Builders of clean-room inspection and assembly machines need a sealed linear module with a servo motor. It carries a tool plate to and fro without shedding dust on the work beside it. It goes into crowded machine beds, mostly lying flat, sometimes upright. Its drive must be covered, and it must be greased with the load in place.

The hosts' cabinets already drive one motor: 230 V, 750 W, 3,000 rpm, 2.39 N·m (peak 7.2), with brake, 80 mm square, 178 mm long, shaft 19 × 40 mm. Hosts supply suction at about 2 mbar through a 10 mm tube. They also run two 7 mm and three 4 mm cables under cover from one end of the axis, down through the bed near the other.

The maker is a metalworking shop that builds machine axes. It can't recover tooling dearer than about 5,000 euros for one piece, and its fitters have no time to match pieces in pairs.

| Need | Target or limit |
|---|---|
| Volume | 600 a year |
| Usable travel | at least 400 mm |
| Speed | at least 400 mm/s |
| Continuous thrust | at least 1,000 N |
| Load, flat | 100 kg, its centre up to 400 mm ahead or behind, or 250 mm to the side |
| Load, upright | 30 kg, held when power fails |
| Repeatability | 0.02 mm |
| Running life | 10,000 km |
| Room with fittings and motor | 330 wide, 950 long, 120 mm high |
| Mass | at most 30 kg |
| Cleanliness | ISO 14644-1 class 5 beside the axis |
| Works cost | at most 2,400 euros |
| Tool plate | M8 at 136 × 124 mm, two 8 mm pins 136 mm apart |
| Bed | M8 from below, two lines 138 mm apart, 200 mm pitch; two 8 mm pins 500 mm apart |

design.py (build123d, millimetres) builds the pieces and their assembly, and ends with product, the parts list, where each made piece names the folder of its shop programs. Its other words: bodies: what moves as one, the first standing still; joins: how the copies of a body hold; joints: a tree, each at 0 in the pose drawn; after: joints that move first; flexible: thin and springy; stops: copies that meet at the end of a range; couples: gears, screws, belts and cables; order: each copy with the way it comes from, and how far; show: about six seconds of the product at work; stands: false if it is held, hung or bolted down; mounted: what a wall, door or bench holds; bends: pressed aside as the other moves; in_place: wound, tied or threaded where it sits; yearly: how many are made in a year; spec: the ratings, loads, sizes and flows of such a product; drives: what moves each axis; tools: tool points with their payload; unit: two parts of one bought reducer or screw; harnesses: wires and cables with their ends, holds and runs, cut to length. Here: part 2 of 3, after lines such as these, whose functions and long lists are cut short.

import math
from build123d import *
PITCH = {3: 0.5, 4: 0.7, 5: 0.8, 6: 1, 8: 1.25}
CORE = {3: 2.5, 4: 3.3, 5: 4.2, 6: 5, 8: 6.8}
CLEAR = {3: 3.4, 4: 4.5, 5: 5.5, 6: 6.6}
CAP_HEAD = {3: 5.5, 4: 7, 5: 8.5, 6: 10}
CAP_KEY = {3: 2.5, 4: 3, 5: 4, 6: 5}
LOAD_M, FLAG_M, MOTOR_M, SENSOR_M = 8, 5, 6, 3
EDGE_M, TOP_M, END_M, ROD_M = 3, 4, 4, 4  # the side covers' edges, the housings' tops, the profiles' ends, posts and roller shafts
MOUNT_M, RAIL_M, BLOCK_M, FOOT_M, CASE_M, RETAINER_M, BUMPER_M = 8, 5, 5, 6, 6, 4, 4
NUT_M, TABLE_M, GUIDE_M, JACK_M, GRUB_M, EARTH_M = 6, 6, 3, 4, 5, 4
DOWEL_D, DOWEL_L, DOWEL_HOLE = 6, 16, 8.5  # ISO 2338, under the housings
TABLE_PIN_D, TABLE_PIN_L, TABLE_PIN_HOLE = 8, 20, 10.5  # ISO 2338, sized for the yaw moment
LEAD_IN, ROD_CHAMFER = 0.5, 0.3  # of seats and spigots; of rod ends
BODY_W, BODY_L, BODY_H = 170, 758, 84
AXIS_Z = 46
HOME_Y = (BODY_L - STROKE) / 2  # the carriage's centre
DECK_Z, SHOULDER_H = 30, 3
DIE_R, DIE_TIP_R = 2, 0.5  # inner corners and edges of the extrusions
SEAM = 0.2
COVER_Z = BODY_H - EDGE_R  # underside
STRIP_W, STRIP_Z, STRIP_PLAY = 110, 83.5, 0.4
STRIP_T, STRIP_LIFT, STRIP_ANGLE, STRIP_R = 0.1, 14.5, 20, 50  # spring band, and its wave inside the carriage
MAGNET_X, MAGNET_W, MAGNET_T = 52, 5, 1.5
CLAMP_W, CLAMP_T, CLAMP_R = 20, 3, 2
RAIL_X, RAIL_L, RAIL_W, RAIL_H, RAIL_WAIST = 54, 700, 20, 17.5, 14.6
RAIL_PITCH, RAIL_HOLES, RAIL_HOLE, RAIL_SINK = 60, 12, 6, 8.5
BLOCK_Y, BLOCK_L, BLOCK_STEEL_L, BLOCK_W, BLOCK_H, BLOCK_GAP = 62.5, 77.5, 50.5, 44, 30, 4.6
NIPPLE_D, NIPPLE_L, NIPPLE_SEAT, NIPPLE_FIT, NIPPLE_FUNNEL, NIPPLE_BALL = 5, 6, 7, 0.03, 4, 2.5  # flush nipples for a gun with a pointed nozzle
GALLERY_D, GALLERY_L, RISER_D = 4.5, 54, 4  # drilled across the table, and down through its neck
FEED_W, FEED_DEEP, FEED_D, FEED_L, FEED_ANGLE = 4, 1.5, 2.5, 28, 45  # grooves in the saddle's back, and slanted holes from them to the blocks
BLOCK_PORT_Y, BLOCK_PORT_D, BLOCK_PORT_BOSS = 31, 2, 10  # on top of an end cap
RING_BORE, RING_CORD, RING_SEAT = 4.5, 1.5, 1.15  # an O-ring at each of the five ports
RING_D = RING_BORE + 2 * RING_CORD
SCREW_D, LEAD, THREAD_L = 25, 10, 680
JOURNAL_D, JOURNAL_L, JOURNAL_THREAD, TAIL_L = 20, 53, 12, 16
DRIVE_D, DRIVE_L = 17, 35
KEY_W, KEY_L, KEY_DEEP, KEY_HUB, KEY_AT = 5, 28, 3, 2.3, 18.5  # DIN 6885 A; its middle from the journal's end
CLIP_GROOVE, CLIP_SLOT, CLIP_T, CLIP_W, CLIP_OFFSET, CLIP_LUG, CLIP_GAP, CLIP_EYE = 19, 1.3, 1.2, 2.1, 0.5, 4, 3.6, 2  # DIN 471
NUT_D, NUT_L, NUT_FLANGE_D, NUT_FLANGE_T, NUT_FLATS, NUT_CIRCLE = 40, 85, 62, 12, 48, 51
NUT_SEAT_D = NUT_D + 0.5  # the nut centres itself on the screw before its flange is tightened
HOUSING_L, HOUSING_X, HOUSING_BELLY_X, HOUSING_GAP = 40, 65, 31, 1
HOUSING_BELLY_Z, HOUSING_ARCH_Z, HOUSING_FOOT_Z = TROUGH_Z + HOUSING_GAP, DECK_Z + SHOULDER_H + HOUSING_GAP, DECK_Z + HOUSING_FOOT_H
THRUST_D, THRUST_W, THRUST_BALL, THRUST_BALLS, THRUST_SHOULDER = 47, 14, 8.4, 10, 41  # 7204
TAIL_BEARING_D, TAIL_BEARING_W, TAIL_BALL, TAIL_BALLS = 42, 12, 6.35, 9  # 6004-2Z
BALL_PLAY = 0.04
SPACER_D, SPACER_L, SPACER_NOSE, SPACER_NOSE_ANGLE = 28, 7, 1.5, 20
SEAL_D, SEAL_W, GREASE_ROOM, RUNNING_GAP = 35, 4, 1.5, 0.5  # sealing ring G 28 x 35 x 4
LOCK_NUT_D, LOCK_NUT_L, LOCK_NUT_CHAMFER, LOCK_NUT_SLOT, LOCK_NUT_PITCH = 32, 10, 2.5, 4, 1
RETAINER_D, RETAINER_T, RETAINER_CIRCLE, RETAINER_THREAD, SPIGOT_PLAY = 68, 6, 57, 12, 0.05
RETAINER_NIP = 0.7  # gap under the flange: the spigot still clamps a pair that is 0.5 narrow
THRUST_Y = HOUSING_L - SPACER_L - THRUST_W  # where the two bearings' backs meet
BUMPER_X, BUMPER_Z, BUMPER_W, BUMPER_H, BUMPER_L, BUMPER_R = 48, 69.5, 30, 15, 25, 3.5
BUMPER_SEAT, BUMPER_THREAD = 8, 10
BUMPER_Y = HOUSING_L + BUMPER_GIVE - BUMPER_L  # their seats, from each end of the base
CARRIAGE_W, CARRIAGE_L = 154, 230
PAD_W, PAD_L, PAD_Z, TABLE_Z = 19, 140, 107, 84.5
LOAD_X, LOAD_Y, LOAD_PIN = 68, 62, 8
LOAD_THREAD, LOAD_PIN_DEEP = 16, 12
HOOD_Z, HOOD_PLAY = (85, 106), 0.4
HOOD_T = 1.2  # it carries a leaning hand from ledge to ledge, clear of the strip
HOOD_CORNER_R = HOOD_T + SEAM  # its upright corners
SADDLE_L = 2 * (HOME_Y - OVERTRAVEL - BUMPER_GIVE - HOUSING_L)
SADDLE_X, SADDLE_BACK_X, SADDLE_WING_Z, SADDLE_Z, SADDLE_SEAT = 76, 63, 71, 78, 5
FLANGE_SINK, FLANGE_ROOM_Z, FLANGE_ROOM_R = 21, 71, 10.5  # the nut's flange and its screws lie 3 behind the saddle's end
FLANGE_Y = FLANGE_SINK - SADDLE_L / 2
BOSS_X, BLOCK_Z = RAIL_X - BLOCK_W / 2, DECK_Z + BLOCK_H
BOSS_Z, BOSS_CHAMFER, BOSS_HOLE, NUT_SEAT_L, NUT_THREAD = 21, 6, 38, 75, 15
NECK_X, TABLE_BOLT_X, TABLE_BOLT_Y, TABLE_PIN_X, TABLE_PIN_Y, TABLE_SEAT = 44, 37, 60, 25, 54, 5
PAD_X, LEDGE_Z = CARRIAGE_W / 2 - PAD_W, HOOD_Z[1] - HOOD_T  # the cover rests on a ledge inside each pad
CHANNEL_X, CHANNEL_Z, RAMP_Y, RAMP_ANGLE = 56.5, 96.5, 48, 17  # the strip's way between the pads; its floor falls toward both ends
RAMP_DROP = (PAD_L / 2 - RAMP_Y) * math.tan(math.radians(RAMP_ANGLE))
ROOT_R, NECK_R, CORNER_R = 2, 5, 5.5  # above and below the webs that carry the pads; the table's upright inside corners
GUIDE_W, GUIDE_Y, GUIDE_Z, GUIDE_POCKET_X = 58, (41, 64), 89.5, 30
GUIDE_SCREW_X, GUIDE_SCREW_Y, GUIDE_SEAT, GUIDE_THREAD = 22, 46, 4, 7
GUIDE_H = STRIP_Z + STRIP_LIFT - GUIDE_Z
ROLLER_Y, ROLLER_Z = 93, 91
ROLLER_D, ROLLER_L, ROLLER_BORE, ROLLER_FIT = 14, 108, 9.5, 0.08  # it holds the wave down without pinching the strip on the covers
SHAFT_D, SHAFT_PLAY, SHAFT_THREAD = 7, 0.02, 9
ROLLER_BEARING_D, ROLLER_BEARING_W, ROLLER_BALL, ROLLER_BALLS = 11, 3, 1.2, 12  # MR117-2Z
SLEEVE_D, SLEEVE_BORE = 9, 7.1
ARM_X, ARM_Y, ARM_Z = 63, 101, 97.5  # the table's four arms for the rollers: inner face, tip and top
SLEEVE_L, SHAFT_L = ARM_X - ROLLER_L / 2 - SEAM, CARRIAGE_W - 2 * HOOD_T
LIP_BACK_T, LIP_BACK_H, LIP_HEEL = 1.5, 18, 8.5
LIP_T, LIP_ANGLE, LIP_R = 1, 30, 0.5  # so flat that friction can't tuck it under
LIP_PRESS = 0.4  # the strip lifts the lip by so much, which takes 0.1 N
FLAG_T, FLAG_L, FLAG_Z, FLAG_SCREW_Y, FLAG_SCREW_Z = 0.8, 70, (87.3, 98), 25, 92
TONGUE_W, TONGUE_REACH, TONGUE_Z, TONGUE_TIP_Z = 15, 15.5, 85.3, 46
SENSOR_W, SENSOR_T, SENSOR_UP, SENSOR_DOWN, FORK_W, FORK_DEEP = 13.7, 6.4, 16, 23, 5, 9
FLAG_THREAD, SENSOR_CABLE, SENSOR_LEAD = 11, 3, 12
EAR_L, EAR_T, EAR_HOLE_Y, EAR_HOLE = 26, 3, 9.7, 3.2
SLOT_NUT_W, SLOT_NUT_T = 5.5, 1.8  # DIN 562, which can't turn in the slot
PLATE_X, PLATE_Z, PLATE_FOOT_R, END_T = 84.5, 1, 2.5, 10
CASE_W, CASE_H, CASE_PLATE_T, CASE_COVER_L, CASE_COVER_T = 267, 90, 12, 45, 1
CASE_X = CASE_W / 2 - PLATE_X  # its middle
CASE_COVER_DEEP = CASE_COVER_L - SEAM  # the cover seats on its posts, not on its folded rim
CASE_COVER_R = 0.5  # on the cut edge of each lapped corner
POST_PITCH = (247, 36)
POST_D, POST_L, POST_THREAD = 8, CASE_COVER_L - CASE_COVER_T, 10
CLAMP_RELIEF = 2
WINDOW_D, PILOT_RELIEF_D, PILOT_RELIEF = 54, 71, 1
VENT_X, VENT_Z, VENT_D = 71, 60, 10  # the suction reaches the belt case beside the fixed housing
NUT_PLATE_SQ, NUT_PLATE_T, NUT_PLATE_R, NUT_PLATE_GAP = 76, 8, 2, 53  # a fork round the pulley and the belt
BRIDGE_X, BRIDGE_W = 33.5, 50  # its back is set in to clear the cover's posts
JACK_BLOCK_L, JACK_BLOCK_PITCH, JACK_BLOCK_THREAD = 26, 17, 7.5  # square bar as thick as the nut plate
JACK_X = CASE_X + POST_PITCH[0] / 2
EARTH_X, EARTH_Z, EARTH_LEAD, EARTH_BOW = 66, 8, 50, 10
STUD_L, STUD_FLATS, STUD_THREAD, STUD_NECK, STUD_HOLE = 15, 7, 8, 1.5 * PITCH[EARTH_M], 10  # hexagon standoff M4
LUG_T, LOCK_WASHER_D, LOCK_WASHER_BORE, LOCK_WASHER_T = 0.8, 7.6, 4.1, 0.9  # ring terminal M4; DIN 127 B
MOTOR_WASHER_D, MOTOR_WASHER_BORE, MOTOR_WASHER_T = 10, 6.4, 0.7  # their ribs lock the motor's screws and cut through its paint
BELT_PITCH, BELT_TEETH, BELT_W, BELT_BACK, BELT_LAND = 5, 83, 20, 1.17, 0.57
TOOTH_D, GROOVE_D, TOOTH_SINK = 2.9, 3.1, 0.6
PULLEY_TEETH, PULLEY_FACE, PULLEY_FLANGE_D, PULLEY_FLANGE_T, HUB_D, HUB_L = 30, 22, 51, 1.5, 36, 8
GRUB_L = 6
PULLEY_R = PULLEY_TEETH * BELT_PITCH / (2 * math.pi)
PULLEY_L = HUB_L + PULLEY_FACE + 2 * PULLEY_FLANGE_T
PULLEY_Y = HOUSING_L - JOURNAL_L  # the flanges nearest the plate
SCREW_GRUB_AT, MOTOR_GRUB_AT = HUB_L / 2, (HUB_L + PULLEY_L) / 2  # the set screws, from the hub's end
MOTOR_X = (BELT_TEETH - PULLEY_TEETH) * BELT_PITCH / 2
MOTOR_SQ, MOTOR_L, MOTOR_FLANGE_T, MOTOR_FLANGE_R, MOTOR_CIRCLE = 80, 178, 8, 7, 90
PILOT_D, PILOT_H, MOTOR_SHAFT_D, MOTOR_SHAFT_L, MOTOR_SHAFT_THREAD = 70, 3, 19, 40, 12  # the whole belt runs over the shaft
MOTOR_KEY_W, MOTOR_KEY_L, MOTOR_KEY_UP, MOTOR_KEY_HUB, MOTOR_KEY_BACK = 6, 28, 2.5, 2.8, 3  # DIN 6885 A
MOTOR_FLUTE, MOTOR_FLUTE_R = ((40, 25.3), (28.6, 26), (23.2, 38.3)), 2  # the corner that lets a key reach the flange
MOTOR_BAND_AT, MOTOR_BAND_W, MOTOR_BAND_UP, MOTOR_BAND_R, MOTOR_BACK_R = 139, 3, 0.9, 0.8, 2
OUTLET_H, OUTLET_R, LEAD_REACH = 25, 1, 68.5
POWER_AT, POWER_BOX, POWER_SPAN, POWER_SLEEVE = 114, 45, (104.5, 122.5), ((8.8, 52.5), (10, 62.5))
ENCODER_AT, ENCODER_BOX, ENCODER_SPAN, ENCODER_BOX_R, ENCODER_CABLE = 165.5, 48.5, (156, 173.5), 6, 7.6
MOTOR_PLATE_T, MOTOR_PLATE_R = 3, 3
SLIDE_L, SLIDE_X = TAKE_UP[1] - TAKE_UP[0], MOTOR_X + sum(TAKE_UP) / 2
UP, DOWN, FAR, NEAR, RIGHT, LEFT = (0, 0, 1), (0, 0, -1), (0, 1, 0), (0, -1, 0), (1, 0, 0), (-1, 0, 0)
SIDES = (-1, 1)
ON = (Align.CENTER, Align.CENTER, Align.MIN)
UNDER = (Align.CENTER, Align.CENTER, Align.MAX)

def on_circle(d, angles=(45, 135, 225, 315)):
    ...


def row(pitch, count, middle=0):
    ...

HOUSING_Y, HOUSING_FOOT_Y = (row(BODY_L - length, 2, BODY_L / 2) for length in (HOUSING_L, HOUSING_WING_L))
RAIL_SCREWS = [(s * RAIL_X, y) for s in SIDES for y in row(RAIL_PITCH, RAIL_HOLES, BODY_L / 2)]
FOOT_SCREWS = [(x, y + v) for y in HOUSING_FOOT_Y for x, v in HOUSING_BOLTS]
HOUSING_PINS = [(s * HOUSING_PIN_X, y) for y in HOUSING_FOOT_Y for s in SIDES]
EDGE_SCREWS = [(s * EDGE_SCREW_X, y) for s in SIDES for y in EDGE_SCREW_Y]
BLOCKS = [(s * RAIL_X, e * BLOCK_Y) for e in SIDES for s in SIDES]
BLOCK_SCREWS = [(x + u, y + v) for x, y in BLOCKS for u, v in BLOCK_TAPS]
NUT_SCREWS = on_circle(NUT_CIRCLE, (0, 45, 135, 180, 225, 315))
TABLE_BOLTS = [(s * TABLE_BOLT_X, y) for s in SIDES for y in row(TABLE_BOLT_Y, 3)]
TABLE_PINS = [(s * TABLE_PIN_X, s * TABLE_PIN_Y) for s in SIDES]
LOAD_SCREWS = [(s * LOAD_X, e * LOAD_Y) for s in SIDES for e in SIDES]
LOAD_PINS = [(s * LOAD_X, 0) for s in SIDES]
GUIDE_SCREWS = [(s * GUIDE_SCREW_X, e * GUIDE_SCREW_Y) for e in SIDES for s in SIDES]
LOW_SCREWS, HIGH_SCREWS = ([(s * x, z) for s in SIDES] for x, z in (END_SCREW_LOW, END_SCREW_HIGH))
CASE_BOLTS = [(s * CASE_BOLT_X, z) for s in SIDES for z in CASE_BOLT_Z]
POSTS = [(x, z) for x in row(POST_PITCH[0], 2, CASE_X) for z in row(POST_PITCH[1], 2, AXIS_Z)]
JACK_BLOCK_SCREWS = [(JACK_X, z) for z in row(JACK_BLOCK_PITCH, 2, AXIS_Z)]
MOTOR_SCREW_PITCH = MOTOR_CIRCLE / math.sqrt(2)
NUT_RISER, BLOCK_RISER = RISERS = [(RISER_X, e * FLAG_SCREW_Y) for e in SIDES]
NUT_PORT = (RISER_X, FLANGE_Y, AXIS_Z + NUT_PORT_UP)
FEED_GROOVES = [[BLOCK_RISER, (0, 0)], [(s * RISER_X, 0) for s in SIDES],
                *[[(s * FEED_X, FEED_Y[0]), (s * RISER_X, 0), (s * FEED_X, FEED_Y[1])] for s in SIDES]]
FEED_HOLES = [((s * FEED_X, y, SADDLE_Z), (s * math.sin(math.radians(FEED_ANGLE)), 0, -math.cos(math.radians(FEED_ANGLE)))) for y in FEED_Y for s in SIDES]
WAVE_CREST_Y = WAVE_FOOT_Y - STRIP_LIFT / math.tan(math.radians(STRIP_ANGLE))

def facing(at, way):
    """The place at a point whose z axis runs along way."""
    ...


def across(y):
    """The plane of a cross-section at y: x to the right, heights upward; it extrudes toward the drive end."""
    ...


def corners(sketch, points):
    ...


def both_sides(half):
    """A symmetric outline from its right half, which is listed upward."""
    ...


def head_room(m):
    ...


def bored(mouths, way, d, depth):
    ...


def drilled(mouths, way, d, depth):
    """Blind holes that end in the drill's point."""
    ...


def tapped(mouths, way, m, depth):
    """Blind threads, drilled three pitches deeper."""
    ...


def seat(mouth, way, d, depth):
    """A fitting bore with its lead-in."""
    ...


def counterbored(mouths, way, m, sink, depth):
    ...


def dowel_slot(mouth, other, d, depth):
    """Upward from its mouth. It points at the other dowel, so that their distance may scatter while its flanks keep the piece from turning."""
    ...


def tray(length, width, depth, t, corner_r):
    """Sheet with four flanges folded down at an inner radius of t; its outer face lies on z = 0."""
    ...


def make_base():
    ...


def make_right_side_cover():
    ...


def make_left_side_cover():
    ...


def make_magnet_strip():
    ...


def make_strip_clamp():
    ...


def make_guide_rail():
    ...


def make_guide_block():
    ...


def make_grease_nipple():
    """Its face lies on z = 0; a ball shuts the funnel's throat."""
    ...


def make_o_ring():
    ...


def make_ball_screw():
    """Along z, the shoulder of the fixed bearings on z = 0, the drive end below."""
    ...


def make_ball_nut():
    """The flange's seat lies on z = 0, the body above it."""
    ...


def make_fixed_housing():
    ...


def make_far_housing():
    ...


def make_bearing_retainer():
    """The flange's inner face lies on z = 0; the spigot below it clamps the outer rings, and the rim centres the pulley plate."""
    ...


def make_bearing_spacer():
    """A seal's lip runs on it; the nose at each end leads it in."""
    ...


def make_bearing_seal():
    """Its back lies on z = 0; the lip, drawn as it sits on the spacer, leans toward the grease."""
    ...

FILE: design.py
def bearing_outer(bore, outside, width, ball, lands=(0.3, 0.3), shields=True):
    """An outer ring with its back on z = 0; its back and front lands lie so many ball diameters outside the balls' circle."""
    mean, shield = (bore + outside) / 4, 0.03 * width
    with BuildPart() as ring:
        with BuildSketch(Plane.XZ):
            for land, z in zip(lands, (0, width / 2)):
                with Locations((outside / 2, z)):
                    Rectangle(outside / 2 - mean - land * ball, width / 2, align=(Align.MAX, Align.MIN))
            with Locations((mean, width / 2)):
                Circle(ball / 2 + BALL_PLAY, mode=Mode.SUBTRACT)
            if shields:
                with Locations(*[(outside / 2, z) for z in row(width - 3 * shield, 2, width / 2)]):
                    Rectangle(outside / 2 - mean + 0.25 * ball, shield, align=(Align.MAX, Align.CENTER))
        revolve(axis=Axis.Z)
        chamfer(ring.edges().filter_by(GeomType.CIRCLE).group_by(SortBy.RADIUS)[-1], 0.05 * width)
    return ring.part


def bearing_inner(bore, outside, width, ball, count):
    """An inner ring with its balls and cage."""
    mean = (bore + outside) / 4
    with BuildPart() as ring:
        with BuildSketch(Plane.XZ):
            with Locations((bore / 2, 0)):
                Rectangle(mean - 0.3 * ball - bore / 2, width, align=Align.MIN)
            with Locations((mean, width / 2)):
                Rectangle(0.24 * ball, 1.3 * ball)
        revolve(axis=Axis.Z)
        chamfer(ring.edges().filter_by(GeomType.CIRCLE).group_by(SortBy.RADIUS)[0], 0.05 * width)
        with Locations((0, 0, width / 2)):
            with PolarLocations(mean, count):
                Sphere(ball / 2)
    return ring.part


def make_thrust_bearing_outer_ring():
    return bearing_outer(JOURNAL_D, THRUST_D, THRUST_W, THRUST_BALL, lands=(0.2, 0.47), shields=False)


def make_thrust_bearing_inner_ring():
    return bearing_inner(JOURNAL_D, THRUST_D, THRUST_W, THRUST_BALL, THRUST_BALLS)


def make_far_bearing_outer_ring():
    return bearing_outer(JOURNAL_D, TAIL_BEARING_D, TAIL_BEARING_W, TAIL_BALL)


def make_far_bearing_inner_ring():
    return bearing_inner(JOURNAL_D, TAIL_BEARING_D, TAIL_BEARING_W, TAIL_BALL, TAIL_BALLS)


def make_roller_bearing_outer_ring():
    return bearing_outer(SHAFT_D, ROLLER_BEARING_D, ROLLER_BEARING_W, ROLLER_BALL)


def make_roller_bearing_inner_ring():
    return bearing_inner(SHAFT_D, ROLLER_BEARING_D, ROLLER_BEARING_W, ROLLER_BALL, ROLLER_BALLS)


def make_lock_nut():
    with BuildPart() as nut:
        Cylinder(LOCK_NUT_D / 2, LOCK_NUT_L, align=ON)
        chamfer(nut.edges().group_by(Axis.Z)[0], LOCK_NUT_CHAMFER)
        Hole(JOURNAL_D / 2)
        with PolarLocations(LOCK_NUT_D / 2, 3, 60):  # spanner slots
            Box(LOCK_NUT_SLOT, LOCK_NUT_SLOT, LOCK_NUT_L, align=ON, mode=Mode.SUBTRACT)
        with Locations((0, 0, 0.65 * LOCK_NUT_L)):
            with PolarLocations(LOCK_NUT_D / 2, 3):
                Cylinder(LOCK_NUT_SLOT / 2, LOCK_NUT_SLOT / 2, rotation=(0, 90, 0), mode=Mode.SUBTRACT)
    return nut.part


def make_circlip():
    inner, outer = CLIP_GROOVE / 2, CLIP_GROOVE / 2 + CLIP_LUG
    eye = math.degrees(math.asin((CLIP_GAP + CLIP_LUG) / (inner + outer)))
    with BuildPart() as clip:
        with BuildSketch():
            with Locations((0, CLIP_OFFSET)):
                Circle(inner + CLIP_W)
            Rectangle(CLIP_GAP + 2 * CLIP_LUG, outer, align=(Align.CENTER, Align.MAX))
            Circle(outer, mode=Mode.INTERSECT)
            Circle(inner, mode=Mode.SUBTRACT)
            Rectangle(CLIP_GAP, outer, align=(Align.CENTER, Align.MAX), mode=Mode.SUBTRACT)
            with Locations(*on_circle(inner + outer, row(2 * eye, 2, 270))):  # plier holes
                Circle(CLIP_EYE / 2, mode=Mode.SUBTRACT)
        extrude(amount=CLIP_T)
    return clip.part


def make_bumper():
    """Its screw's head stays sunk when it has given all the way."""
    with BuildPart() as bumper:
        with BuildSketch():
            RectangleRounded(BUMPER_W, BUMPER_H, BUMPER_R)
        extrude(amount=BUMPER_L)
        counterbored([(0, 0, BUMPER_L)], DOWN, BUMPER_M, BUMPER_L - BUMPER_SEAT, BUMPER_L)  # without the steel sleeve under the head
    return bumper.part


# ---------------------------------------------------------------- carriage

def saddle_section():
    """Both rows of blocks lie against the boss, so that a shoulder takes a side load either way."""
    with BuildSketch() as section:
        Polygon(*both_sides([(BOSS_X - BOSS_CHAMFER, BOSS_Z), (BOSS_X, BOSS_Z + BOSS_CHAMFER), (BOSS_X, BLOCK_Z), (SADDLE_X, BLOCK_Z),
                             (SADDLE_X, SADDLE_WING_Z), (SADDLE_BACK_X, SADDLE_WING_Z), (SADDLE_BACK_X, SADDLE_Z)]), align=None)
        fillet(corners(section, both_sides([(BOSS_X - BOSS_CHAMFER, BOSS_Z), (SADDLE_BACK_X, SADDLE_WING_Z)])), DIE_R / 2)
        fillet(corners(section, both_sides([(SADDLE_X, SADDLE_WING_Z)])), DIE_TIP_R)
        with Locations((0, AXIS_Z)):
            Circle(BOSS_HOLE / 2, mode=Mode.SUBTRACT)
    return section.sketch


def make_saddle():
    thick = SADDLE_Z - BLOCK_Z
    with BuildPart() as saddle:
        with BuildSketch(across(SADDLE_L / 2)):
            add(saddle_section())
        extrude(amount=SADDLE_L)
        with BuildSketch(across(FLANGE_Y)):  # room for the nut's flange
            with Locations((0, FLANGE_ROOM_Z / 2)):
                RectangleRounded(2 * BOSS_X, FLANGE_ROOM_Z, FLANGE_ROOM_R)
        extrude(amount=FLANGE_SINK, mode=Mode.SUBTRACT)
        seat((0, FLANGE_Y, AXIS_Z), FAR, NUT_SEAT_D, NUT_SEAT_L)  # nut housing 25
        tapped([(x, FLANGE_Y, AXIS_Z + z) for x, z in NUT_SCREWS], FAR, NUT_M, NUT_THREAD)
        counterbored([(x, y, SADDLE_Z) for x, y in BLOCK_SCREWS], DOWN, BLOCK_M, thick - SADDLE_SEAT, thick)
        bored([(x, y, SADDLE_Z) for x, y in TABLE_BOLTS], DOWN, TABLE_M, thick)  # tapped through
        drilled([(x, y, SADDLE_Z) for x, y in TABLE_PINS], DOWN, TABLE_PIN_D, TABLE_PIN_HOLE)
        drilled([(*NUT_RISER, SADDLE_Z)], DOWN, GALLERY_D, SADDLE_Z - NUT_PORT[2] + GALLERY_D / 2)  # grease to the nut
        bored([NUT_PORT], FAR, RISER_D, NUT_RISER[1] - FLANGE_Y)
        bored([NUT_PORT], FAR, RING_D, RING_SEAT)
        with BuildSketch(Plane.XY.offset(SADDLE_Z)):  # grease to the blocks; the table's neck closes the grooves
            for groove in FEED_GROOVES:
                for start, end in zip(groove, groove[1:]):
                    SlotCenterPoint((Vector(start) + Vector(end)) / 2, end, FEED_W)
        extrude(amount=-FEED_DEEP, mode=Mode.SUBTRACT)
        with Locations(*[facing(mouth, way) for mouth, way in FEED_HOLES]):
            Cylinder(FEED_D / 2, 2 * FEED_L, mode=Mode.SUBTRACT)
    return saddle.part


def make_table():
    side, end = CARRIAGE_W / 2, PAD_L / 2
    left_pin, right_pin = ((x, y, SADDLE_Z) for x, y in TABLE_PINS)
    with BuildPart() as table:
        with BuildSketch(across(end)) as section:
            Polygon(*both_sides([(NECK_X, SADDLE_Z), (NECK_X, TABLE_Z), (side, TABLE_Z), (side, PAD_Z), (PAD_X, PAD_Z), (PAD_X, LEDGE_Z)]), align=None)
            fillet(corners(section, both_sides([(NECK_X, TABLE_Z)])), NECK_R)
        extrude(amount=PAD_L)
        with BuildSketch(Plane.YZ):  # the strip's channel
            Polygon(*both_sides([(RAMP_Y, CHANNEL_Z), (end, CHANNEL_Z - RAMP_DROP), (end, PAD_Z)]), align=None)
        extrude(amount=CHANNEL_X, both=True, mode=Mode.SUBTRACT)
        floor = table.edges().filter_by_position(Axis.Z, CHANNEL_Z - RAMP_DROP, CHANNEL_Z + SEAM)
        fillet(floor.filter_by(Axis.X, reverse=True).filter_by(Axis.Z, reverse=True), ROOT_R)
        with BuildSketch(Plane.XY.offset(TABLE_Z)):  # the rollers' arms, relieved where the cover's sides end
            Rectangle(SHAFT_L, 2 * ARM_Y)
            Rectangle(SHAFT_L, PAD_L, mode=Mode.SUBTRACT)
            with GridLocations(0, 2 * PAD_L, 1, 2):
                RectangleRounded(2 * ARM_X, PAD_L, CORNER_R, mode=Mode.SUBTRACT)
            with GridLocations(CARRIAGE_W, PAD_L + 2 * CORNER_R, 2, 2):
                Circle(CORNER_R, mode=Mode.SUBTRACT)
        extrude(amount=ARM_Z - TABLE_Z)
        with BuildSketch(Plane.XY.offset(GUIDE_Z)):  # the strip guides' pockets lie over the neck, clear of the webs
            with Locations(*[(0, e * (GUIDE_Y[0] + end)) for e in SIDES]):
                RectangleRounded(2 * GUIDE_POCKET_X, PAD_L, CORNER_R)
        extrude(amount=CHANNEL_Z - GUIDE_Z, mode=Mode.SUBTRACT)
        for d, depth in ((LOAD_M, LOAD_THREAD), (CORE[LOAD_M], PAD_Z - TABLE_Z)):  # the load's threads, drilled through
            bored([(x, y, PAD_Z) for x, y in LOAD_SCREWS], DOWN, d, depth)
        tapped([(x, y, GUIDE_Z) for x, y in GUIDE_SCREWS], DOWN, GUIDE_M, GUIDE_THREAD)
        drilled([(x, y, PAD_Z) for x, y in LOAD_PINS], DOWN, LOAD_PIN, LOAD_PIN_DEEP)  # H7
        counterbored([(x, y, CHANNEL_Z) for x, y in TABLE_BOLTS], DOWN, TABLE_M, CHANNEL_Z - SADDLE_Z - TABLE_SEAT, CHANNEL_Z - SADDLE_Z)
        bored([left_pin], UP, TABLE_PIN_D, GUIDE_Z - SADDLE_Z)  # H7 through
        dowel_slot(right_pin, left_pin, TABLE_PIN_D, GUIDE_Z - SADDLE_Z)
        bored([(-side, e * ROLLER_Y, ROLLER_Z) for e in SIDES], RIGHT, SHAFT_D, CARRIAGE_W)  # H7, in line
        tapped([(-side, e * FLAG_SCREW_Y, FLAG_SCREW_Z) for e in SIDES], RIGHT, FLAG_M, FLAG_THREAD)
        for d, depth in ((NIPPLE_D, NIPPLE_SEAT), (GALLERY_D, GALLERY_L)):  # the grease nipples' seats, H7, and their galleries
            drilled([(side, y, FLAG_SCREW_Z) for _, y in RISERS], LEFT, d, depth)
        bored([(x, y, SADDLE_Z) for x, y in RISERS], UP, RISER_D, FLAG_SCREW_Z - SADDLE_Z)
    return table.part


def make_strip_guide():
    """Its seat lies on z = 0; y counts from the carriage's centre."""
    tip = GUIDE_H - (GUIDE_Y[1] - WAVE_CREST_Y) * math.tan(math.radians(STRIP_ANGLE))
    with BuildPart() as guide:
        with BuildSketch(Plane.YZ) as ramp:
            Polygon((GUIDE_Y[0], 0), (GUIDE_Y[1], 0), (GUIDE_Y[1], tip), (WAVE_CREST_Y, GUIDE_H), (GUIDE_Y[0], GUIDE_H), align=None)
            fillet(corners(ramp, [(WAVE_CREST_Y, GUIDE_H)]), STRIP_R)
        extrude(amount=GUIDE_W / 2, both=True)
        with BuildSketch():  # its back corners fit those of the pocket
            with Locations((0, GUIDE_Y[0])):
                RectangleRounded(GUIDE_W, GUIDE_W, CORNER_R, align=(Align.CENTER, Align.MIN))
        extrude(amount=2 * GUIDE_H, mode=Mode.INTERSECT)
        counterbored([(s * GUIDE_SCREW_X, GUIDE_SCREW_Y, GUIDE_H) for s in SIDES], DOWN, GUIDE_M, GUIDE_H - GUIDE_SEAT, GUIDE_H)
    return guide.part


def make_strip_roller():
    with BuildPart() as roller:
        Cylinder(ROLLER_D / 2, ROLLER_L)
        chamfer(roller.edges().filter_by(GeomType.CIRCLE), ROD_CHAMFER)
        Hole(ROLLER_BORE / 2)
        for e in SIDES:  # a bearing is pressed into each end
            seat((0, 0, e * ROLLER_L / 2), (0, 0, -e), ROLLER_BEARING_D - ROLLER_FIT, ROLLER_BEARING_W)
    return roller.part


def make_roller_sleeve():
    """It keeps the roller between the table's arms, and bears on the inner ring only."""
    with BuildPart() as sleeve:
        Cylinder(SLEEVE_D / 2, SLEEVE_L, align=ON)
        chamfer(sleeve.edges().filter_by(GeomType.CIRCLE), ROD_CHAMFER)
        Hole(SLEEVE_BORE / 2)
    return sleeve.part


def tapped_rod(d, length, depth):
    """A rod centred on z = 0, with a thread in each end."""
    with BuildPart() as rod:
        Cylinder(d / 2, length)
        chamfer(rod.edges().filter_by(GeomType.CIRCLE), ROD_CHAMFER)
        for e in SIDES:
            tapped([(0, 0, e * length / 2)], (0, 0, -e), ROD_M, depth)
    return rod.part


def make_roller_shaft():
    return tapped_rod(SHAFT_D - SHAFT_PLAY, SHAFT_L, SHAFT_THREAD)


def make_carriage_cover():
    depth = HOOD_Z[1] - HOOD_Z[0]
    sheet = tray(CARRIAGE_W, CARRIAGE_L, depth, HOOD_T, HOOD_CORNER_R)  # a seam and a bend relief at each corner
    with BuildPart() as cover:
        add(sheet)
        with Locations(*[(s * CARRIAGE_W / 2, 0, 0) for s in SIDES]):  # notches round the pads
            Box(2 * (PAD_W + HOOD_PLAY), PAD_L + 2 * HOOD_PLAY, depth, align=UNDER, mode=Mode.SUBTRACT)
        bored([(-CARRIAGE_W / 2, e * ROLLER_Y, ROLLER_Z - HOOD_Z[1]) for e in SIDES], RIGHT, CLEAR[ROD_M], CARRIAGE_W)
    return cover.part


def wiper_section():
    """The back, which is bonded to the cover's end wall, lies on x = 0 and the strip's face at height 0; the lip is drawn free."""
    slope = math.radians(LIP_ANGLE)
    knee = (LIP_HEEL - RUNNING_GAP) * math.tan(slope) - LIP_PRESS
    edge = [(RUNNING_GAP, LIP_T / math.cos(slope) - LIP_PRESS), (RUNNING_GAP, -LIP_PRESS)]
    body = [(LIP_HEEL, knee), (LIP_HEEL, knee + LIP_BACK_T), (LIP_BACK_T, knee + LIP_BACK_T), (LIP_BACK_T, LIP_BACK_H), (0, LIP_BACK_H),
            (0, knee), (LIP_HEEL - LIP_T / math.sin(slope), knee)]
    with BuildSketch() as section:
        Polygon(*edge, *body, align=None)
        fillet(corners(section, body), LIP_R)
    return section.sketch


def make_strip_wiper():
    with BuildPart() as wiper:
        with BuildSketch(across(STRIP_W / 2)):
            add(wiper_section())
        extrude(amount=STRIP_W)
    return wiper.part


def make_sensor_flag():
    """Its seat on the table's side lies on x = 0."""
    inside = [(-FLAG_T, TONGUE_Z + FLAG_T), (FLAG_T - TONGUE_REACH, TONGUE_Z)]
    outside = [(0, TONGUE_Z), (-TONGUE_REACH, TONGUE_Z + FLAG_T)]
    with BuildPart() as flag:
        with BuildSketch(across(TONGUE_W / 2)) as crank:
            Polygon(outside[0], (0, FLAG_Z[1]), (-FLAG_T, FLAG_Z[1]), inside[0], outside[1],
                    (-TONGUE_REACH, TONGUE_TIP_Z), (FLAG_T - TONGUE_REACH, TONGUE_TIP_Z), inside[1], align=None)
            fillet(corners(crank, inside), FLAG_T)
            fillet(corners(crank, outside), 2 * FLAG_T)
        extrude(amount=TONGUE_W)
        with Locations((-FLAG_T / 2, 0, FLAG_Z[0])):
            Box(FLAG_T, FLAG_L, FLAG_Z[1] - FLAG_Z[0], align=ON)
        bored([(0, e * FLAG_SCREW_Y, FLAG_SCREW_Z) for e in SIDES], LEFT, CLEAR[FLAG_M], FLAG_T)
    return flag.part


def make_slot_sensor():
    """Its seat lies on x = 0, its ears at z = 0; the fork points up, the plug down."""
    with BuildPart() as sensor:
        with Locations((-SENSOR_W / 2, 0, SENSOR_UP)):
            Box(SENSOR_W, SENSOR_T, SENSOR_UP + SENSOR_DOWN, align=UNDER)
            Box(FORK_W, SENSOR_T, FORK_DEEP, align=UNDER, mode=Mode.SUBTRACT)
        with Locations((-EAR_T / 2, 0, 0)):
            Box(EAR_T, EAR_L, SENSOR_T)
        bored([(0, e * EAR_HOLE_Y, 0) for e in SIDES], LEFT, EAR_HOLE, EAR_T)
    return sensor.part


# ---------------------------------------------------------------- belt drive

def make_pulley_plate():
    with BuildPart() as plate:
        with BuildSketch(across(0)):
            with Locations((CASE_X, AXIS_Z)):
                Rectangle(CASE_W, CASE_H)
            with Locations((0, AXIS_Z)):
                Circle(RETAINER_D / 2, mode=Mode.SUBTRACT)  # H7
            with Locations((VENT_X, VENT_Z)):
                Circle(VENT_D / 2, mode=Mode.SUBTRACT)
            with Locations((EARTH_X, EARTH_Z)):
                Circle(STUD_HOLE / 2, mode=Mode.SUBTRACT)
            with Locations((SLIDE_X, AXIS_Z)):  # the motor slides to tension the belt
                SlotCenterToCenter(SLIDE_L, WINDOW_D, mode=Mode.SUBTRACT)
                with Locations(*on_circle(MOTOR_CIRCLE)):
                    SlotCenterToCenter(SLIDE_L, CLEAR[MOTOR_M], mode=Mode.SUBTRACT)
        extrude(amount=CASE_PLATE_T)
        with BuildSketch(across(0)):  # relief for the motor's pilot
            with Locations((SLIDE_X, AXIS_Z)):
                SlotCenterToCenter(SLIDE_L, PILOT_RELIEF_D)
        extrude(amount=PILOT_RELIEF, mode=Mode.SUBTRACT)
        with BuildSketch(Plane.XY.offset(STRIP_Z)):  # relief for the strip clamp
            with Locations((0, CLAMP_W / 2 - CLAMP_RELIEF)):
                RectangleRounded(STRIP_W + 2 * STRIP_PLAY, CLAMP_W, CLAMP_R)
        extrude(amount=PLATE_Z + CASE_H - STRIP_Z, mode=Mode.SUBTRACT)
        counterbored([(x, -CASE_PLATE_T, z) for x, z in CASE_BOLTS], FAR, CASE_M, head_room(CASE_M), CASE_PLATE_T)
        counterbored([(x, -CASE_PLATE_T, z) for x, z in LOW_SCREWS], FAR, END_M, head_room(END_M), CASE_PLATE_T)
        counterbored([(x, 0, z) for x, z in POSTS], NEAR, ROD_M, head_room(ROD_M), CASE_PLATE_T)
        tapped([(x, -CASE_PLATE_T, z) for x, z in JACK_BLOCK_SCREWS], FAR, JACK_M, JACK_BLOCK_THREAD)
    return plate.part


def make_cover_post():
    return tapped_rod(POST_D, POST_L, POST_THREAD)


def make_belt_cover():
    sheet = tray(CASE_W, CASE_H, CASE_COVER_DEEP, CASE_COVER_T, CASE_COVER_R)  # lapped corners with bend reliefs
    with BuildPart() as cover:
        add(sheet)
        with GridLocations(*POST_PITCH, 2, 2):
            Hole(CLEAR[ROD_M] / 2)
    return cover.part


def make_motor_plate():
    with BuildPart() as plate:
        with BuildSketch():
            RectangleRounded(MOTOR_SQ, MOTOR_SQ, MOTOR_PLATE_R)
            Circle(PILOT_D / 2, mode=Mode.SUBTRACT)  # servo 80 input, H7
            with Locations(*on_circle(MOTOR_CIRCLE)):
                Circle(CLEAR[MOTOR_M] / 2, mode=Mode.SUBTRACT)
        extrude(amount=MOTOR_PLATE_T)
    return plate.part

def make_nut_plate():
    """The motor's axis is its origin; the belt leaves toward -x, and the jack screw comes from +x."""
    half = NUT_PLATE_SQ / 2
    with BuildPart() as plate:
        with BuildSketch() as outline:
            Rectangle(NUT_PLATE_SQ, NUT_PLATE_SQ)
            with Locations((half, 0)):
                Rectangle(2 * (half - BRIDGE_X), BRIDGE_W, mode=Mode.SUBTRACT)
            SlotCenterPoint((-half, 0), (0, 0), NUT_PLATE_GAP, mode=Mode.SUBTRACT)
            fillet([v for v in outline.vertices() if abs(v.X) > NUT_PLATE_GAP / 2], NUT_PLATE_R)
        extrude(amount=NUT_PLATE_T)
        bored([(x, y, 0) for x, y in on_circle(MOTOR_CIRCLE)], UP, MOTOR_M, NUT_PLATE_T)  # all tapped through
        bored([(0, -MOTOR_SCREW_PITCH / 2, 0)], UP, EARTH_M, NUT_PLATE_T)
        bored([(BRIDGE_X, 0, NUT_PLATE_T / 2)], LEFT, JACK_M, BRIDGE_X)
    return plate.part


def make_jack_block():
    """Its seat lies on z = 0; the jack screw passes along x."""
    with BuildPart() as block:
        Box(NUT_PLATE_T, JACK_BLOCK_L, NUT_PLATE_T, align=ON)
        bored([(0, y, 0) for y in row(JACK_BLOCK_PITCH, 2)], UP, CLEAR[JACK_M], NUT_PLATE_T)
        bored([(NUT_PLATE_T / 2, 0, NUT_PLATE_T / 2)], LEFT, CLEAR[JACK_M], NUT_PLATE_T)
    return block.part


def make_earth_stud():
    with BuildPart() as stud:
        Cylinder(0.59 * STUD_FLATS, STUD_L, align=ON)
        chamfer(stud.edges().filter_by(GeomType.CIRCLE), 0.08 * STUD_FLATS)
        with BuildSketch():
            RegularPolygon(STUD_FLATS / 2, 6, major_radius=False, rotation=30)
        extrude(amount=STUD_L, mode=Mode.INTERSECT)
        bored([(0, 0, STUD_L)], DOWN, EARTH_M, STUD_THREAD)
        Cylinder(EARTH_M / 2 - 0.65 * PITCH[EARTH_M], STUD_NECK, align=UNDER)  # the thread's undercut
        with Locations((0, 0, -STUD_NECK)):
            Cylinder(EARTH_M / 2, STUD_THREAD - STUD_NECK, align=UNDER)
        chamfer(stud.edges().group_by(Axis.Z)[0], 0.6 * PITCH[EARTH_M])
    return stud.part


def motor_section(grow=0):
    side, root, crown = MOTOR_FLUTE
    with BuildSketch() as section:
        with BuildLine():
            Polyline((side[0], 0), side, root, crown)
            mirror(about=Plane.YZ)
            ThreePointArc(crown, (0, MOTOR_SQ / 2), (-crown[0], crown[1]))
            mirror(about=Plane.XZ)
        make_face()
        fillet(corners(section, [(s * root[0], e * root[1]) for s in SIDES for e in SIDES]), MOTOR_FLUTE_R)
        if grow:
            offset(amount=grow, kind=Kind.INTERSECTION)
    return section.sketch


def make_motor_case():
    """The flange's face lies on z = 0, the body below it, the cable outlets toward +x."""
    body, band = motor_section(), motor_section(MOTOR_BAND_UP)
    with BuildPart() as case:
        extrude(body, amount=MOTOR_L, dir=DOWN)
        fillet(case.edges().group_by(Axis.Z)[0], MOTOR_BACK_R)
        with BuildSketch(Plane.XY.offset(-MOTOR_BAND_AT)):  # rim of the encoder's cap
            add(band)
        extrude(amount=MOTOR_BAND_W, dir=DOWN)
        flanks = case.faces().filter_by(Plane.XY).sort_by(Axis.Z)[1:-1]
        fillet([edge for flank in flanks for edge in flank.outer_wire().edges()], MOTOR_BAND_R)
        with BuildSketch():
            RectangleRounded(MOTOR_SQ, MOTOR_SQ, MOTOR_FLANGE_R)
            with Locations(*on_circle(MOTOR_CIRCLE)):
                Circle(CLEAR[MOTOR_M] / 2, mode=Mode.SUBTRACT)
        extrude(amount=-MOTOR_FLANGE_T)
        Cylinder(PILOT_D / 2, PILOT_H, align=ON)
        for (front, back), reach, front_r in ((POWER_SPAN, POWER_BOX, OUTLET_R), (ENCODER_SPAN, ENCODER_BOX, ENCODER_BOX_R)):  # outlet boxes
            with BuildSketch(across(OUTLET_H / 2)) as box:
                with Locations((reach, -front)):
                    Rectangle(reach - MOTOR_SQ / 2, back - front, align=Align.MAX)
                fillet(corners(box, [(reach, -front)]), front_r)
                fillet(corners(box, [(reach, -back)]), OUTLET_R)
            extrude(amount=OUTLET_H)
        start = POWER_BOX
        for d, reach in POWER_SLEEVE:
            with Locations(facing((start, 0, -POWER_AT), RIGHT)):
                Cylinder(d / 2, reach - start, align=ON)
            start = reach
        fillet(case.edges().sort_by(Axis.X)[-1], OUTLET_R)
        bored([(0, 0, PILOT_H)], DOWN, MOTOR_SHAFT_D + SEAM, PILOT_H + MOTOR_BAND_AT + RUNNING_GAP)
    return case.part


def make_motor_shaft():
    with BuildPart() as shaft:
        with Locations((0, 0, MOTOR_SHAFT_L)):
            Cylinder(MOTOR_SHAFT_D / 2, MOTOR_SHAFT_L + MOTOR_BAND_AT, align=UNDER)
        chamfer(shaft.edges().sort_by(Axis.Z)[-1], LEAD_IN)
        tapped([(0, 0, MOTOR_SHAFT_L)], DOWN, MOTOR_M, MOTOR_SHAFT_THREAD)  # for drawing the pulley on
        with BuildSketch(Plane.YZ):  # key
            with Locations((0, MOTOR_SHAFT_L - MOTOR_KEY_BACK - MOTOR_KEY_L / 2)):
                SlotOverall(MOTOR_KEY_L, MOTOR_KEY_W, rotation=90)
        extrude(amount=MOTOR_SHAFT_D / 2 + MOTOR_KEY_UP)
    return shaft.part


def pulley(bore, key_w, key_deep, grub_at, flanged):
    """The hub's end lies on z = 0; the keyway and one set screw point along x, the other along y."""
    outside = PULLEY_R - BELT_LAND
    with BuildPart() as wheel:
        Cylinder(HUB_D / 2, HUB_L, align=ON)
        with BuildSketch(Plane.XY.offset(HUB_L)):
            Circle(outside)
            with PolarLocations(outside, PULLEY_TEETH):
                SlotCenterToCenter(2 * TOOTH_SINK, GROOVE_D, mode=Mode.SUBTRACT)
        extrude(amount=PULLEY_L - HUB_L)
        if flanged:
            with Locations((0, 0, HUB_L), (0, 0, PULLEY_L - PULLEY_FLANGE_T)):
                Cylinder(PULLEY_FLANGE_D / 2, PULLEY_FLANGE_T, align=ON)
        with BuildSketch():
            Circle(bore / 2)
            Rectangle(bore / 2 + key_deep, key_w, align=(Align.MIN, Align.CENTER))
        extrude(amount=PULLEY_L, mode=Mode.SUBTRACT)
        for way in (RIGHT, FAR):
            bored([(0, 0, grub_at)], way, GRUB_M, PULLEY_R)
    return wheel.part


def make_screw_pulley():
    return pulley(DRIVE_D, KEY_W, KEY_HUB, SCREW_GRUB_AT, flanged=True)


def make_motor_pulley():
    """Without flanges, so that it slides into the slack belt with the motor. Its set screws lie in the belt's plane, where a key reaches them between the spans."""
    return pulley(MOTOR_SHAFT_D, MOTOR_KEY_W, MOTOR_KEY_HUB, MOTOR_GRUB_AT, flanged=False)


def make_timing_belt():
    """Round the screw's pulley at the origin and the motor's on +x, centred on z = 0."""
    teeth_r = PULLEY_R - BELT_LAND - TOOTH_SINK
    half = BELT_TEETH * BELT_PITCH / 2

    def tooth(s):  # s runs clockwise along the pitch line, from the top of the screw's pulley
        if s >= half:
            x, y = tooth(s - half)
            return MOTOR_X - x, -y
        wrap = max(s - MOTOR_X, 0) / PULLEY_R
        return min(s, MOTOR_X) + teeth_r * math.sin(wrap), teeth_r * math.cos(wrap)

    with BuildPart() as belt:
        with BuildSketch(Plane.XY.offset(-BELT_W / 2)):
            with Locations((MOTOR_X / 2, 0)):
                SlotCenterToCenter(MOTOR_X, 2 * (PULLEY_R + BELT_BACK))
                SlotCenterToCenter(MOTOR_X, 2 * (PULLEY_R - BELT_LAND), mode=Mode.SUBTRACT)
            with Locations(*[tooth((k + 0.5) * BELT_PITCH) for k in range(BELT_TEETH)]):
                Circle(TOOTH_D / 2)
        extrude(amount=BELT_W)
    return belt.part


def make_pulley_key():
    with BuildPart() as key:
        with BuildSketch():
            SlotOverall(KEY_L, KEY_W)
        extrude(amount=KEY_W)
    return key.part


# ---------------------------------------------------------------- fasteners

def hexagon_socket(key, top, deep):
    with BuildSketch(Plane.XY.offset(top)) as hexagon:
        RegularPolygon(key / 2, 6, major_radius=False)
    extrude(hexagon.sketch, amount=-deep, mode=Mode.SUBTRACT)


def make_cap_screw(m, length):
    with BuildPart() as screw:
        Cylinder(CAP_HEAD[m] / 2, m, align=ON)
        chamfer(screw.edges().sort_by(Axis.Z)[-1], 0.1 * m)
        Cylinder(m / 2, length, align=UNDER)
        hexagon_socket(CAP_KEY[m], m, 0.55 * m)
    return screw.part


def make_button_screw(m, length):
    rim, high = 0.95 * m, 0.55 * m
    with BuildPart() as screw:
        with BuildSketch(Plane.XZ):
            with BuildLine():
                Polyline((0.4 * m, high), (0, high), (0, -length), (m / 2, -length), (m / 2, 0), (rim, 0), (rim, 0.15 * high))
                RadiusArc((0.4 * m, high), (rim, 0.15 * high), 1.2 * m)
            make_face()
        revolve(axis=Axis.Z)
        hexagon_socket(CAP_KEY[m] - 0.5, high, 0.6 * high)
    return screw.part


def make_countersunk_screw(m, length):
    with BuildPart() as screw:
        Cone(m / 2, 1.12 * m, 0.62 * m, align=UNDER)
        Cylinder(m / 2, length, align=UNDER)
        hexagon_socket(CAP_KEY[m] - 0.5, 0, 0.44 * m)
    return screw.part


def make_pan_screw(m, length):
    with BuildPart() as screw:
        Cylinder(m - 0.2, 0.8 * m, align=ON)
        fillet(screw.edges().sort_by(Axis.Z)[-1], 0.4 * m)
        Cylinder(m / 2, length, align=UNDER)
        with Locations(Pos(0, 0, 0.8 * m), Pos(0, 0, 0.8 * m) * Rot(0, 0, 90)):  # cross recess
            Box(m, 0.2 * m, 0.45 * m, align=UNDER, mode=Mode.SUBTRACT)
    return screw.part


def make_set_screw(m, length):
    with BuildPart() as screw:
        Cylinder(m / 2, length, align=UNDER)
        chamfer(screw.edges().sort_by(Axis.Z)[0], 0.6)
        hexagon_socket(m / 2, 0, length / 2)
    return screw.part


def make_sensor_nut():
    with BuildPart() as nut:
        with BuildSketch():
            Rectangle(SLOT_NUT_W, SLOT_NUT_W)
            Circle(SENSOR_M / 2, mode=Mode.SUBTRACT)
        extrude(amount=SLOT_NUT_T)
    return nut.part


def make_lock_washer():
    with BuildPart() as washer:
        with BuildSketch():
            Circle(LOCK_WASHER_D / 2)
            Circle(LOCK_WASHER_BORE / 2, mode=Mode.SUBTRACT)
            Rectangle(LOCK_WASHER_D, 0.3, align=(Align.MIN, Align.CENTER), mode=Mode.SUBTRACT)
        extrude(amount=LOCK_WASHER_T)
    return washer.part


def make_motor_washer():
    with BuildPart() as washer:
        Cylinder(MOTOR_WASHER_D / 2, MOTOR_WASHER_T, align=ON)  # pressed flat, without its ribs
        Hole(MOTOR_WASHER_BORE / 2)
    return washer.part


def make_dowel_pin(d, length):
    with BuildPart() as pin:
        Cylinder(d / 2, length, align=ON)
        chamfer(pin.edges().filter_by(GeomType.CIRCLE), 0.1 * d)
    return pin.part


SCREW_KINDS = {"ISO4762": make_cap_screw, "ISO7380": make_button_screw, "ISO10642": make_countersunk_screw, "ISO7045": make_pan_screw, "ISO4026": make_set_screw}
SCREWS = {
    "Rail screw": ("ISO4762", RAIL_M, 20), "Block screw": ("ISO4762", BLOCK_M, 10),
    "Housing screw": ("ISO4762", FOOT_M, 25), "Retainer screw": ("ISO4762", RETAINER_M, 16), "Flange screw": ("ISO4762", NUT_M, 25),
    "Table screw": ("ISO4762", TABLE_M, 20), "Guide screw": ("ISO4762", GUIDE_M, 10), "Bumper screw": ("ISO4762", BUMPER_M, 16),
    "Carriage cover screw": ("ISO7380", ROD_M, 8), "Flag screw": ("ISO4762", FLAG_M, 10), "Sensor screw": ("ISO7380", SENSOR_M, 8),
    "Edge screw": ("ISO7045", EDGE_M, 16), "Side cover screw": ("ISO10642", TOP_M, 12), "Clamp screw": ("ISO10642", TOP_M, 12),
    "End plate screw": ("ISO4762", END_M, 16), "Plate foot screw": ("ISO4762", END_M, 16), "Plate screw": ("ISO4762", CASE_M, 20),
    "Post screw": ("ISO4762", ROD_M, 16), "Belt cover screw": ("ISO7380", ROD_M, 8), "Jack screw": ("ISO4762", JACK_M, 16), "Jack block screw": ("ISO4762", JACK_M, 14),
    "Motor screw": ("ISO4762", MOTOR_M, 30), "Set screw": ("ISO4026", GRUB_M, GRUB_L), "Earth screw": ("ISO7045", EARTH_M, 6),
}


if __name__ == "__main__":
    screw = {name: SCREW_KINDS[kind](m, length) for name, (kind, m, length) in SCREWS.items()}
    rail, block, nipple, o_ring, bumper = make_guide_rail(), make_guide_block(), make_grease_nipple(), make_o_ring(), make_bumper()
    housing_dowel, table_dowel = make_dowel_pin(DOWEL_D, DOWEL_L), make_dowel_pin(TABLE_PIN_D, TABLE_PIN_L)
    magnet, clamp, sensor, sensor_nut = make_magnet_strip(), make_strip_clamp(), make_slot_sensor(), make_sensor_nut()
    outer_ring, inner_ring, spacer = make_thrust_bearing_outer_ring(), make_thrust_bearing_inner_ring(), make_bearing_spacer()
    guide, roller, roller_shaft, wiper = make_strip_guide(), make_strip_roller(), make_roller_shaft(), make_strip_wiper()
    small_outer_ring, small_inner_ring, sleeve = make_roller_bearing_outer_ring(), make_roller_bearing_inner_ring(), make_roller_sleeve()
    post, seal = make_cover_post(), make_bearing_seal()
    lock_washer, motor_washer = make_lock_washer(), make_motor_washer()

    def on_axis(y, way=FAR, x=0):
        return facing((x, y, AXIS_Z), way)

    def set_screws(hub, shaft_d, key_up, grub_at):
        return [hub * facing(way * (tip + GRUB_L) + Vector(0, 0, grub_at), tuple(way)) for way, tip in ((Vector(RIGHT), shaft_d / 2 + key_up), (Vector(FAR), shaft_d / 2))]

    carriage = Pos(0, HOME_Y, 0)
    blocks = [carriage * Pos(x, y, DECK_Z) * Rot(0, 0, 0 if y > 0 else 180) for x, y in BLOCKS]
    ports = [*[place * facing((0, -BLOCK_PORT_Y, BLOCK_H), DOWN) for place in blocks], carriage * facing(NUT_PORT, FAR)]
    bumpers = [facing((s * BUMPER_X, y, BUMPER_Z), way) for y, way in ((BUMPER_Y, FAR), (BODY_L - BUMPER_Y, NEAR)) for s in SIDES]
    rollers = [carriage * facing((0, e * ROLLER_Y, ROLLER_Z), RIGHT) for e in SIDES]
    roller_ends = [place * facing((0, 0, s * ROLLER_L / 2), (0, 0, s)) for place in rollers for s in SIDES]
    nut = on_axis(HOME_Y + FLANGE_Y)
    tail = on_axis(HOUSING_L + THREAD_L)
    retainer = on_axis(-RETAINER_NIP, NEAR)
    motor = on_axis(MOTOR_PLATE_T, NEAR, MOTOR_X)
    motor_ears = [motor * facing((x, y, -MOTOR_FLANGE_T), DOWN) for x, y in on_circle(MOTOR_CIRCLE)]
    screw_hub = on_axis(PULLEY_Y - PULLEY_L)
    motor_hub = on_axis(PULLEY_Y + HUB_L, NEAR, MOTOR_X) * Rot(0, 0, 90)
    jack = on_axis(-CASE_PLATE_T, NEAR, JACK_X)
    grubs = set_screws(screw_hub, DRIVE_D, KEY_W - KEY_DEEP, SCREW_GRUB_AT) + set_screws(motor_hub, MOTOR_SHAFT_D, MOTOR_KEY_UP, MOTOR_GRUB_AT)
    case_end = -CASE_PLATE_T - CASE_COVER_L

    assembly = Compound(children=[
        Pos(0, 0, 0) * make_base(),  # Base-1
        *[Pos(s * RAIL_X, BODY_L / 2, DECK_Z) * rail for s in SIDES],  # Guide rail
        *[Pos(x, y, DECK_Z + RAIL_H - RAIL_SINK) * screw["Rail screw"] for x, y in RAIL_SCREWS],  # Rail screw
        *[place * block for place in blocks],  # Guide block
        *[place * Pos(0, 0, RING_SEAT / 2) * o_ring for place in ports],  # O-ring

        Pos(0, HOUSING_Y[0], 0) * make_fixed_housing(),  # Fixed housing-1
        Pos(0, HOUSING_Y[1], 0) * make_far_housing(),  # Far housing-1
        *[Pos(x, y, HOUSING_FOOT_Z) * screw["Housing screw"] for x, y in FOOT_SCREWS],  # Housing screw
        *[Pos(x, y, DECK_Z - DOWEL_L / 2) * housing_dowel for x, y in HOUSING_PINS],  # Housing dowel
        *[place * bumper for place in bumpers],  # Bumper
        *[place * Pos(0, 0, BUMPER_SEAT) * screw["Bumper screw"] for place in bumpers],  # Bumper screw
        on_axis(HOUSING_L) * make_ball_screw(),  # Ball screw-1
        nut * make_ball_nut(),  # Ball nut-1
        *[nut * facing((x, y, -NUT_FLANGE_T), DOWN) * screw["Flange screw"] for x, y in NUT_SCREWS],  # Flange screw
        *[on_axis(THRUST_Y, way) * outer_ring for way in (FAR, NEAR)],  # Thrust bearing outer ring
        *[on_axis(THRUST_Y, way) * inner_ring for way in (FAR, NEAR)],  # Thrust bearing inner ring
        *[on_axis(THRUST_Y, way) * Pos(0, 0, THRUST_W) * spacer for way in (FAR, NEAR)],  # Bearing spacer
        *[on_axis(THRUST_Y, way) * facing((0, 0, THRUST_W + GREASE_ROOM + SEAL_W), DOWN) * seal for way in (FAR, NEAR)],  # Bearing seal
        on_axis(THRUST_Y - THRUST_W - SPACER_L, NEAR) * make_lock_nut(),  # Lock nut-1
        retainer * make_bearing_retainer(),  # Bearing retainer-1
        *[retainer * Pos(x, y, RETAINER_T) * screw["Retainer screw"] for x, y in on_circle(RETAINER_CIRCLE)],  # Retainer screw
        tail * make_far_bearing_outer_ring(),  # Far bearing outer ring-1
        tail * make_far_bearing_inner_ring(),  # Far bearing inner ring-1
        tail * Pos(0, 0, TAIL_BEARING_W) * make_circlip(),  # Circlip-1

        carriage * make_saddle(),  # Saddle-1
        *[carriage * Pos(x, y, BLOCK_Z + SADDLE_SEAT) * screw["Block screw"] for x, y in BLOCK_SCREWS],  # Block screw
        carriage * make_table(),  # Table-1
        *[carriage * facing((CARRIAGE_W / 2, y, FLAG_SCREW_Z), RIGHT) * nipple for _, y in RISERS],  # Grease nipple
        *[carriage * Pos(x, y, SADDLE_Z + TABLE_SEAT) * screw["Table screw"] for x, y in TABLE_BOLTS],  # Table screw
        *[carriage * Pos(x, y, SADDLE_Z - TABLE_PIN_L / 2) * table_dowel for x, y in TABLE_PINS],  # Table dowel
        *[carriage * Pos(0, 0, GUIDE_Z) * Rot(0, 0, turn) * guide for turn in (180, 0)],  # Strip guide
        *[carriage * Pos(x, y, GUIDE_Z + GUIDE_SEAT) * screw["Guide screw"] for x, y in GUIDE_SCREWS],  # Guide screw
        *[place * roller for place in rollers],  # Strip roller
        *[place * Pos(0, 0, -ROLLER_BEARING_W) * small_outer_ring for place in roller_ends],  # Roller bearing outer ring
        *[place * Pos(0, 0, -ROLLER_BEARING_W) * small_inner_ring for place in roller_ends],  # Roller bearing inner ring
        *[place * sleeve for place in roller_ends],  # Roller sleeve
        *[place * roller_shaft for place in rollers],  # Roller shaft
        carriage * Pos(0, 0, HOOD_Z[1]) * make_carriage_cover(),  # Carriage cover-1
        *[carriage * Rot(0, 0, turn) * Pos(HOOD_T - CARRIAGE_L / 2, 0, STRIP_Z + STRIP_T) * wiper for turn in (90, 270)],  # Strip wiper
        *[carriage * facing((s * CARRIAGE_W / 2, e * ROLLER_Y, ROLLER_Z), (s, 0, 0)) * screw["Carriage cover screw"] for s in SIDES for e in SIDES],  # Carriage cover screw
        carriage * Pos(-CARRIAGE_W / 2, 0, 0) * make_sensor_flag(),  # Sensor flag-1
        *[carriage * facing((-CARRIAGE_W / 2 - FLAG_T, e * FLAG_SCREW_Y, FLAG_SCREW_Z), LEFT) * screw["Flag screw"] for e in SIDES],  # Flag screw

        Pos(0, 0, 0) * make_left_side_cover(),  # Left side cover-1
        Pos(0, 0, 0) * make_right_side_cover(),  # Right side cover-1
        *[Pos(s * MAGNET_X, BODY_L / 2, STRIP_Z) * magnet for s in SIDES],  # Magnet strip
        *[Pos(x, y, COVER_Z) * screw["Edge screw"] for x, y in EDGE_SCREWS],  # Edge screw
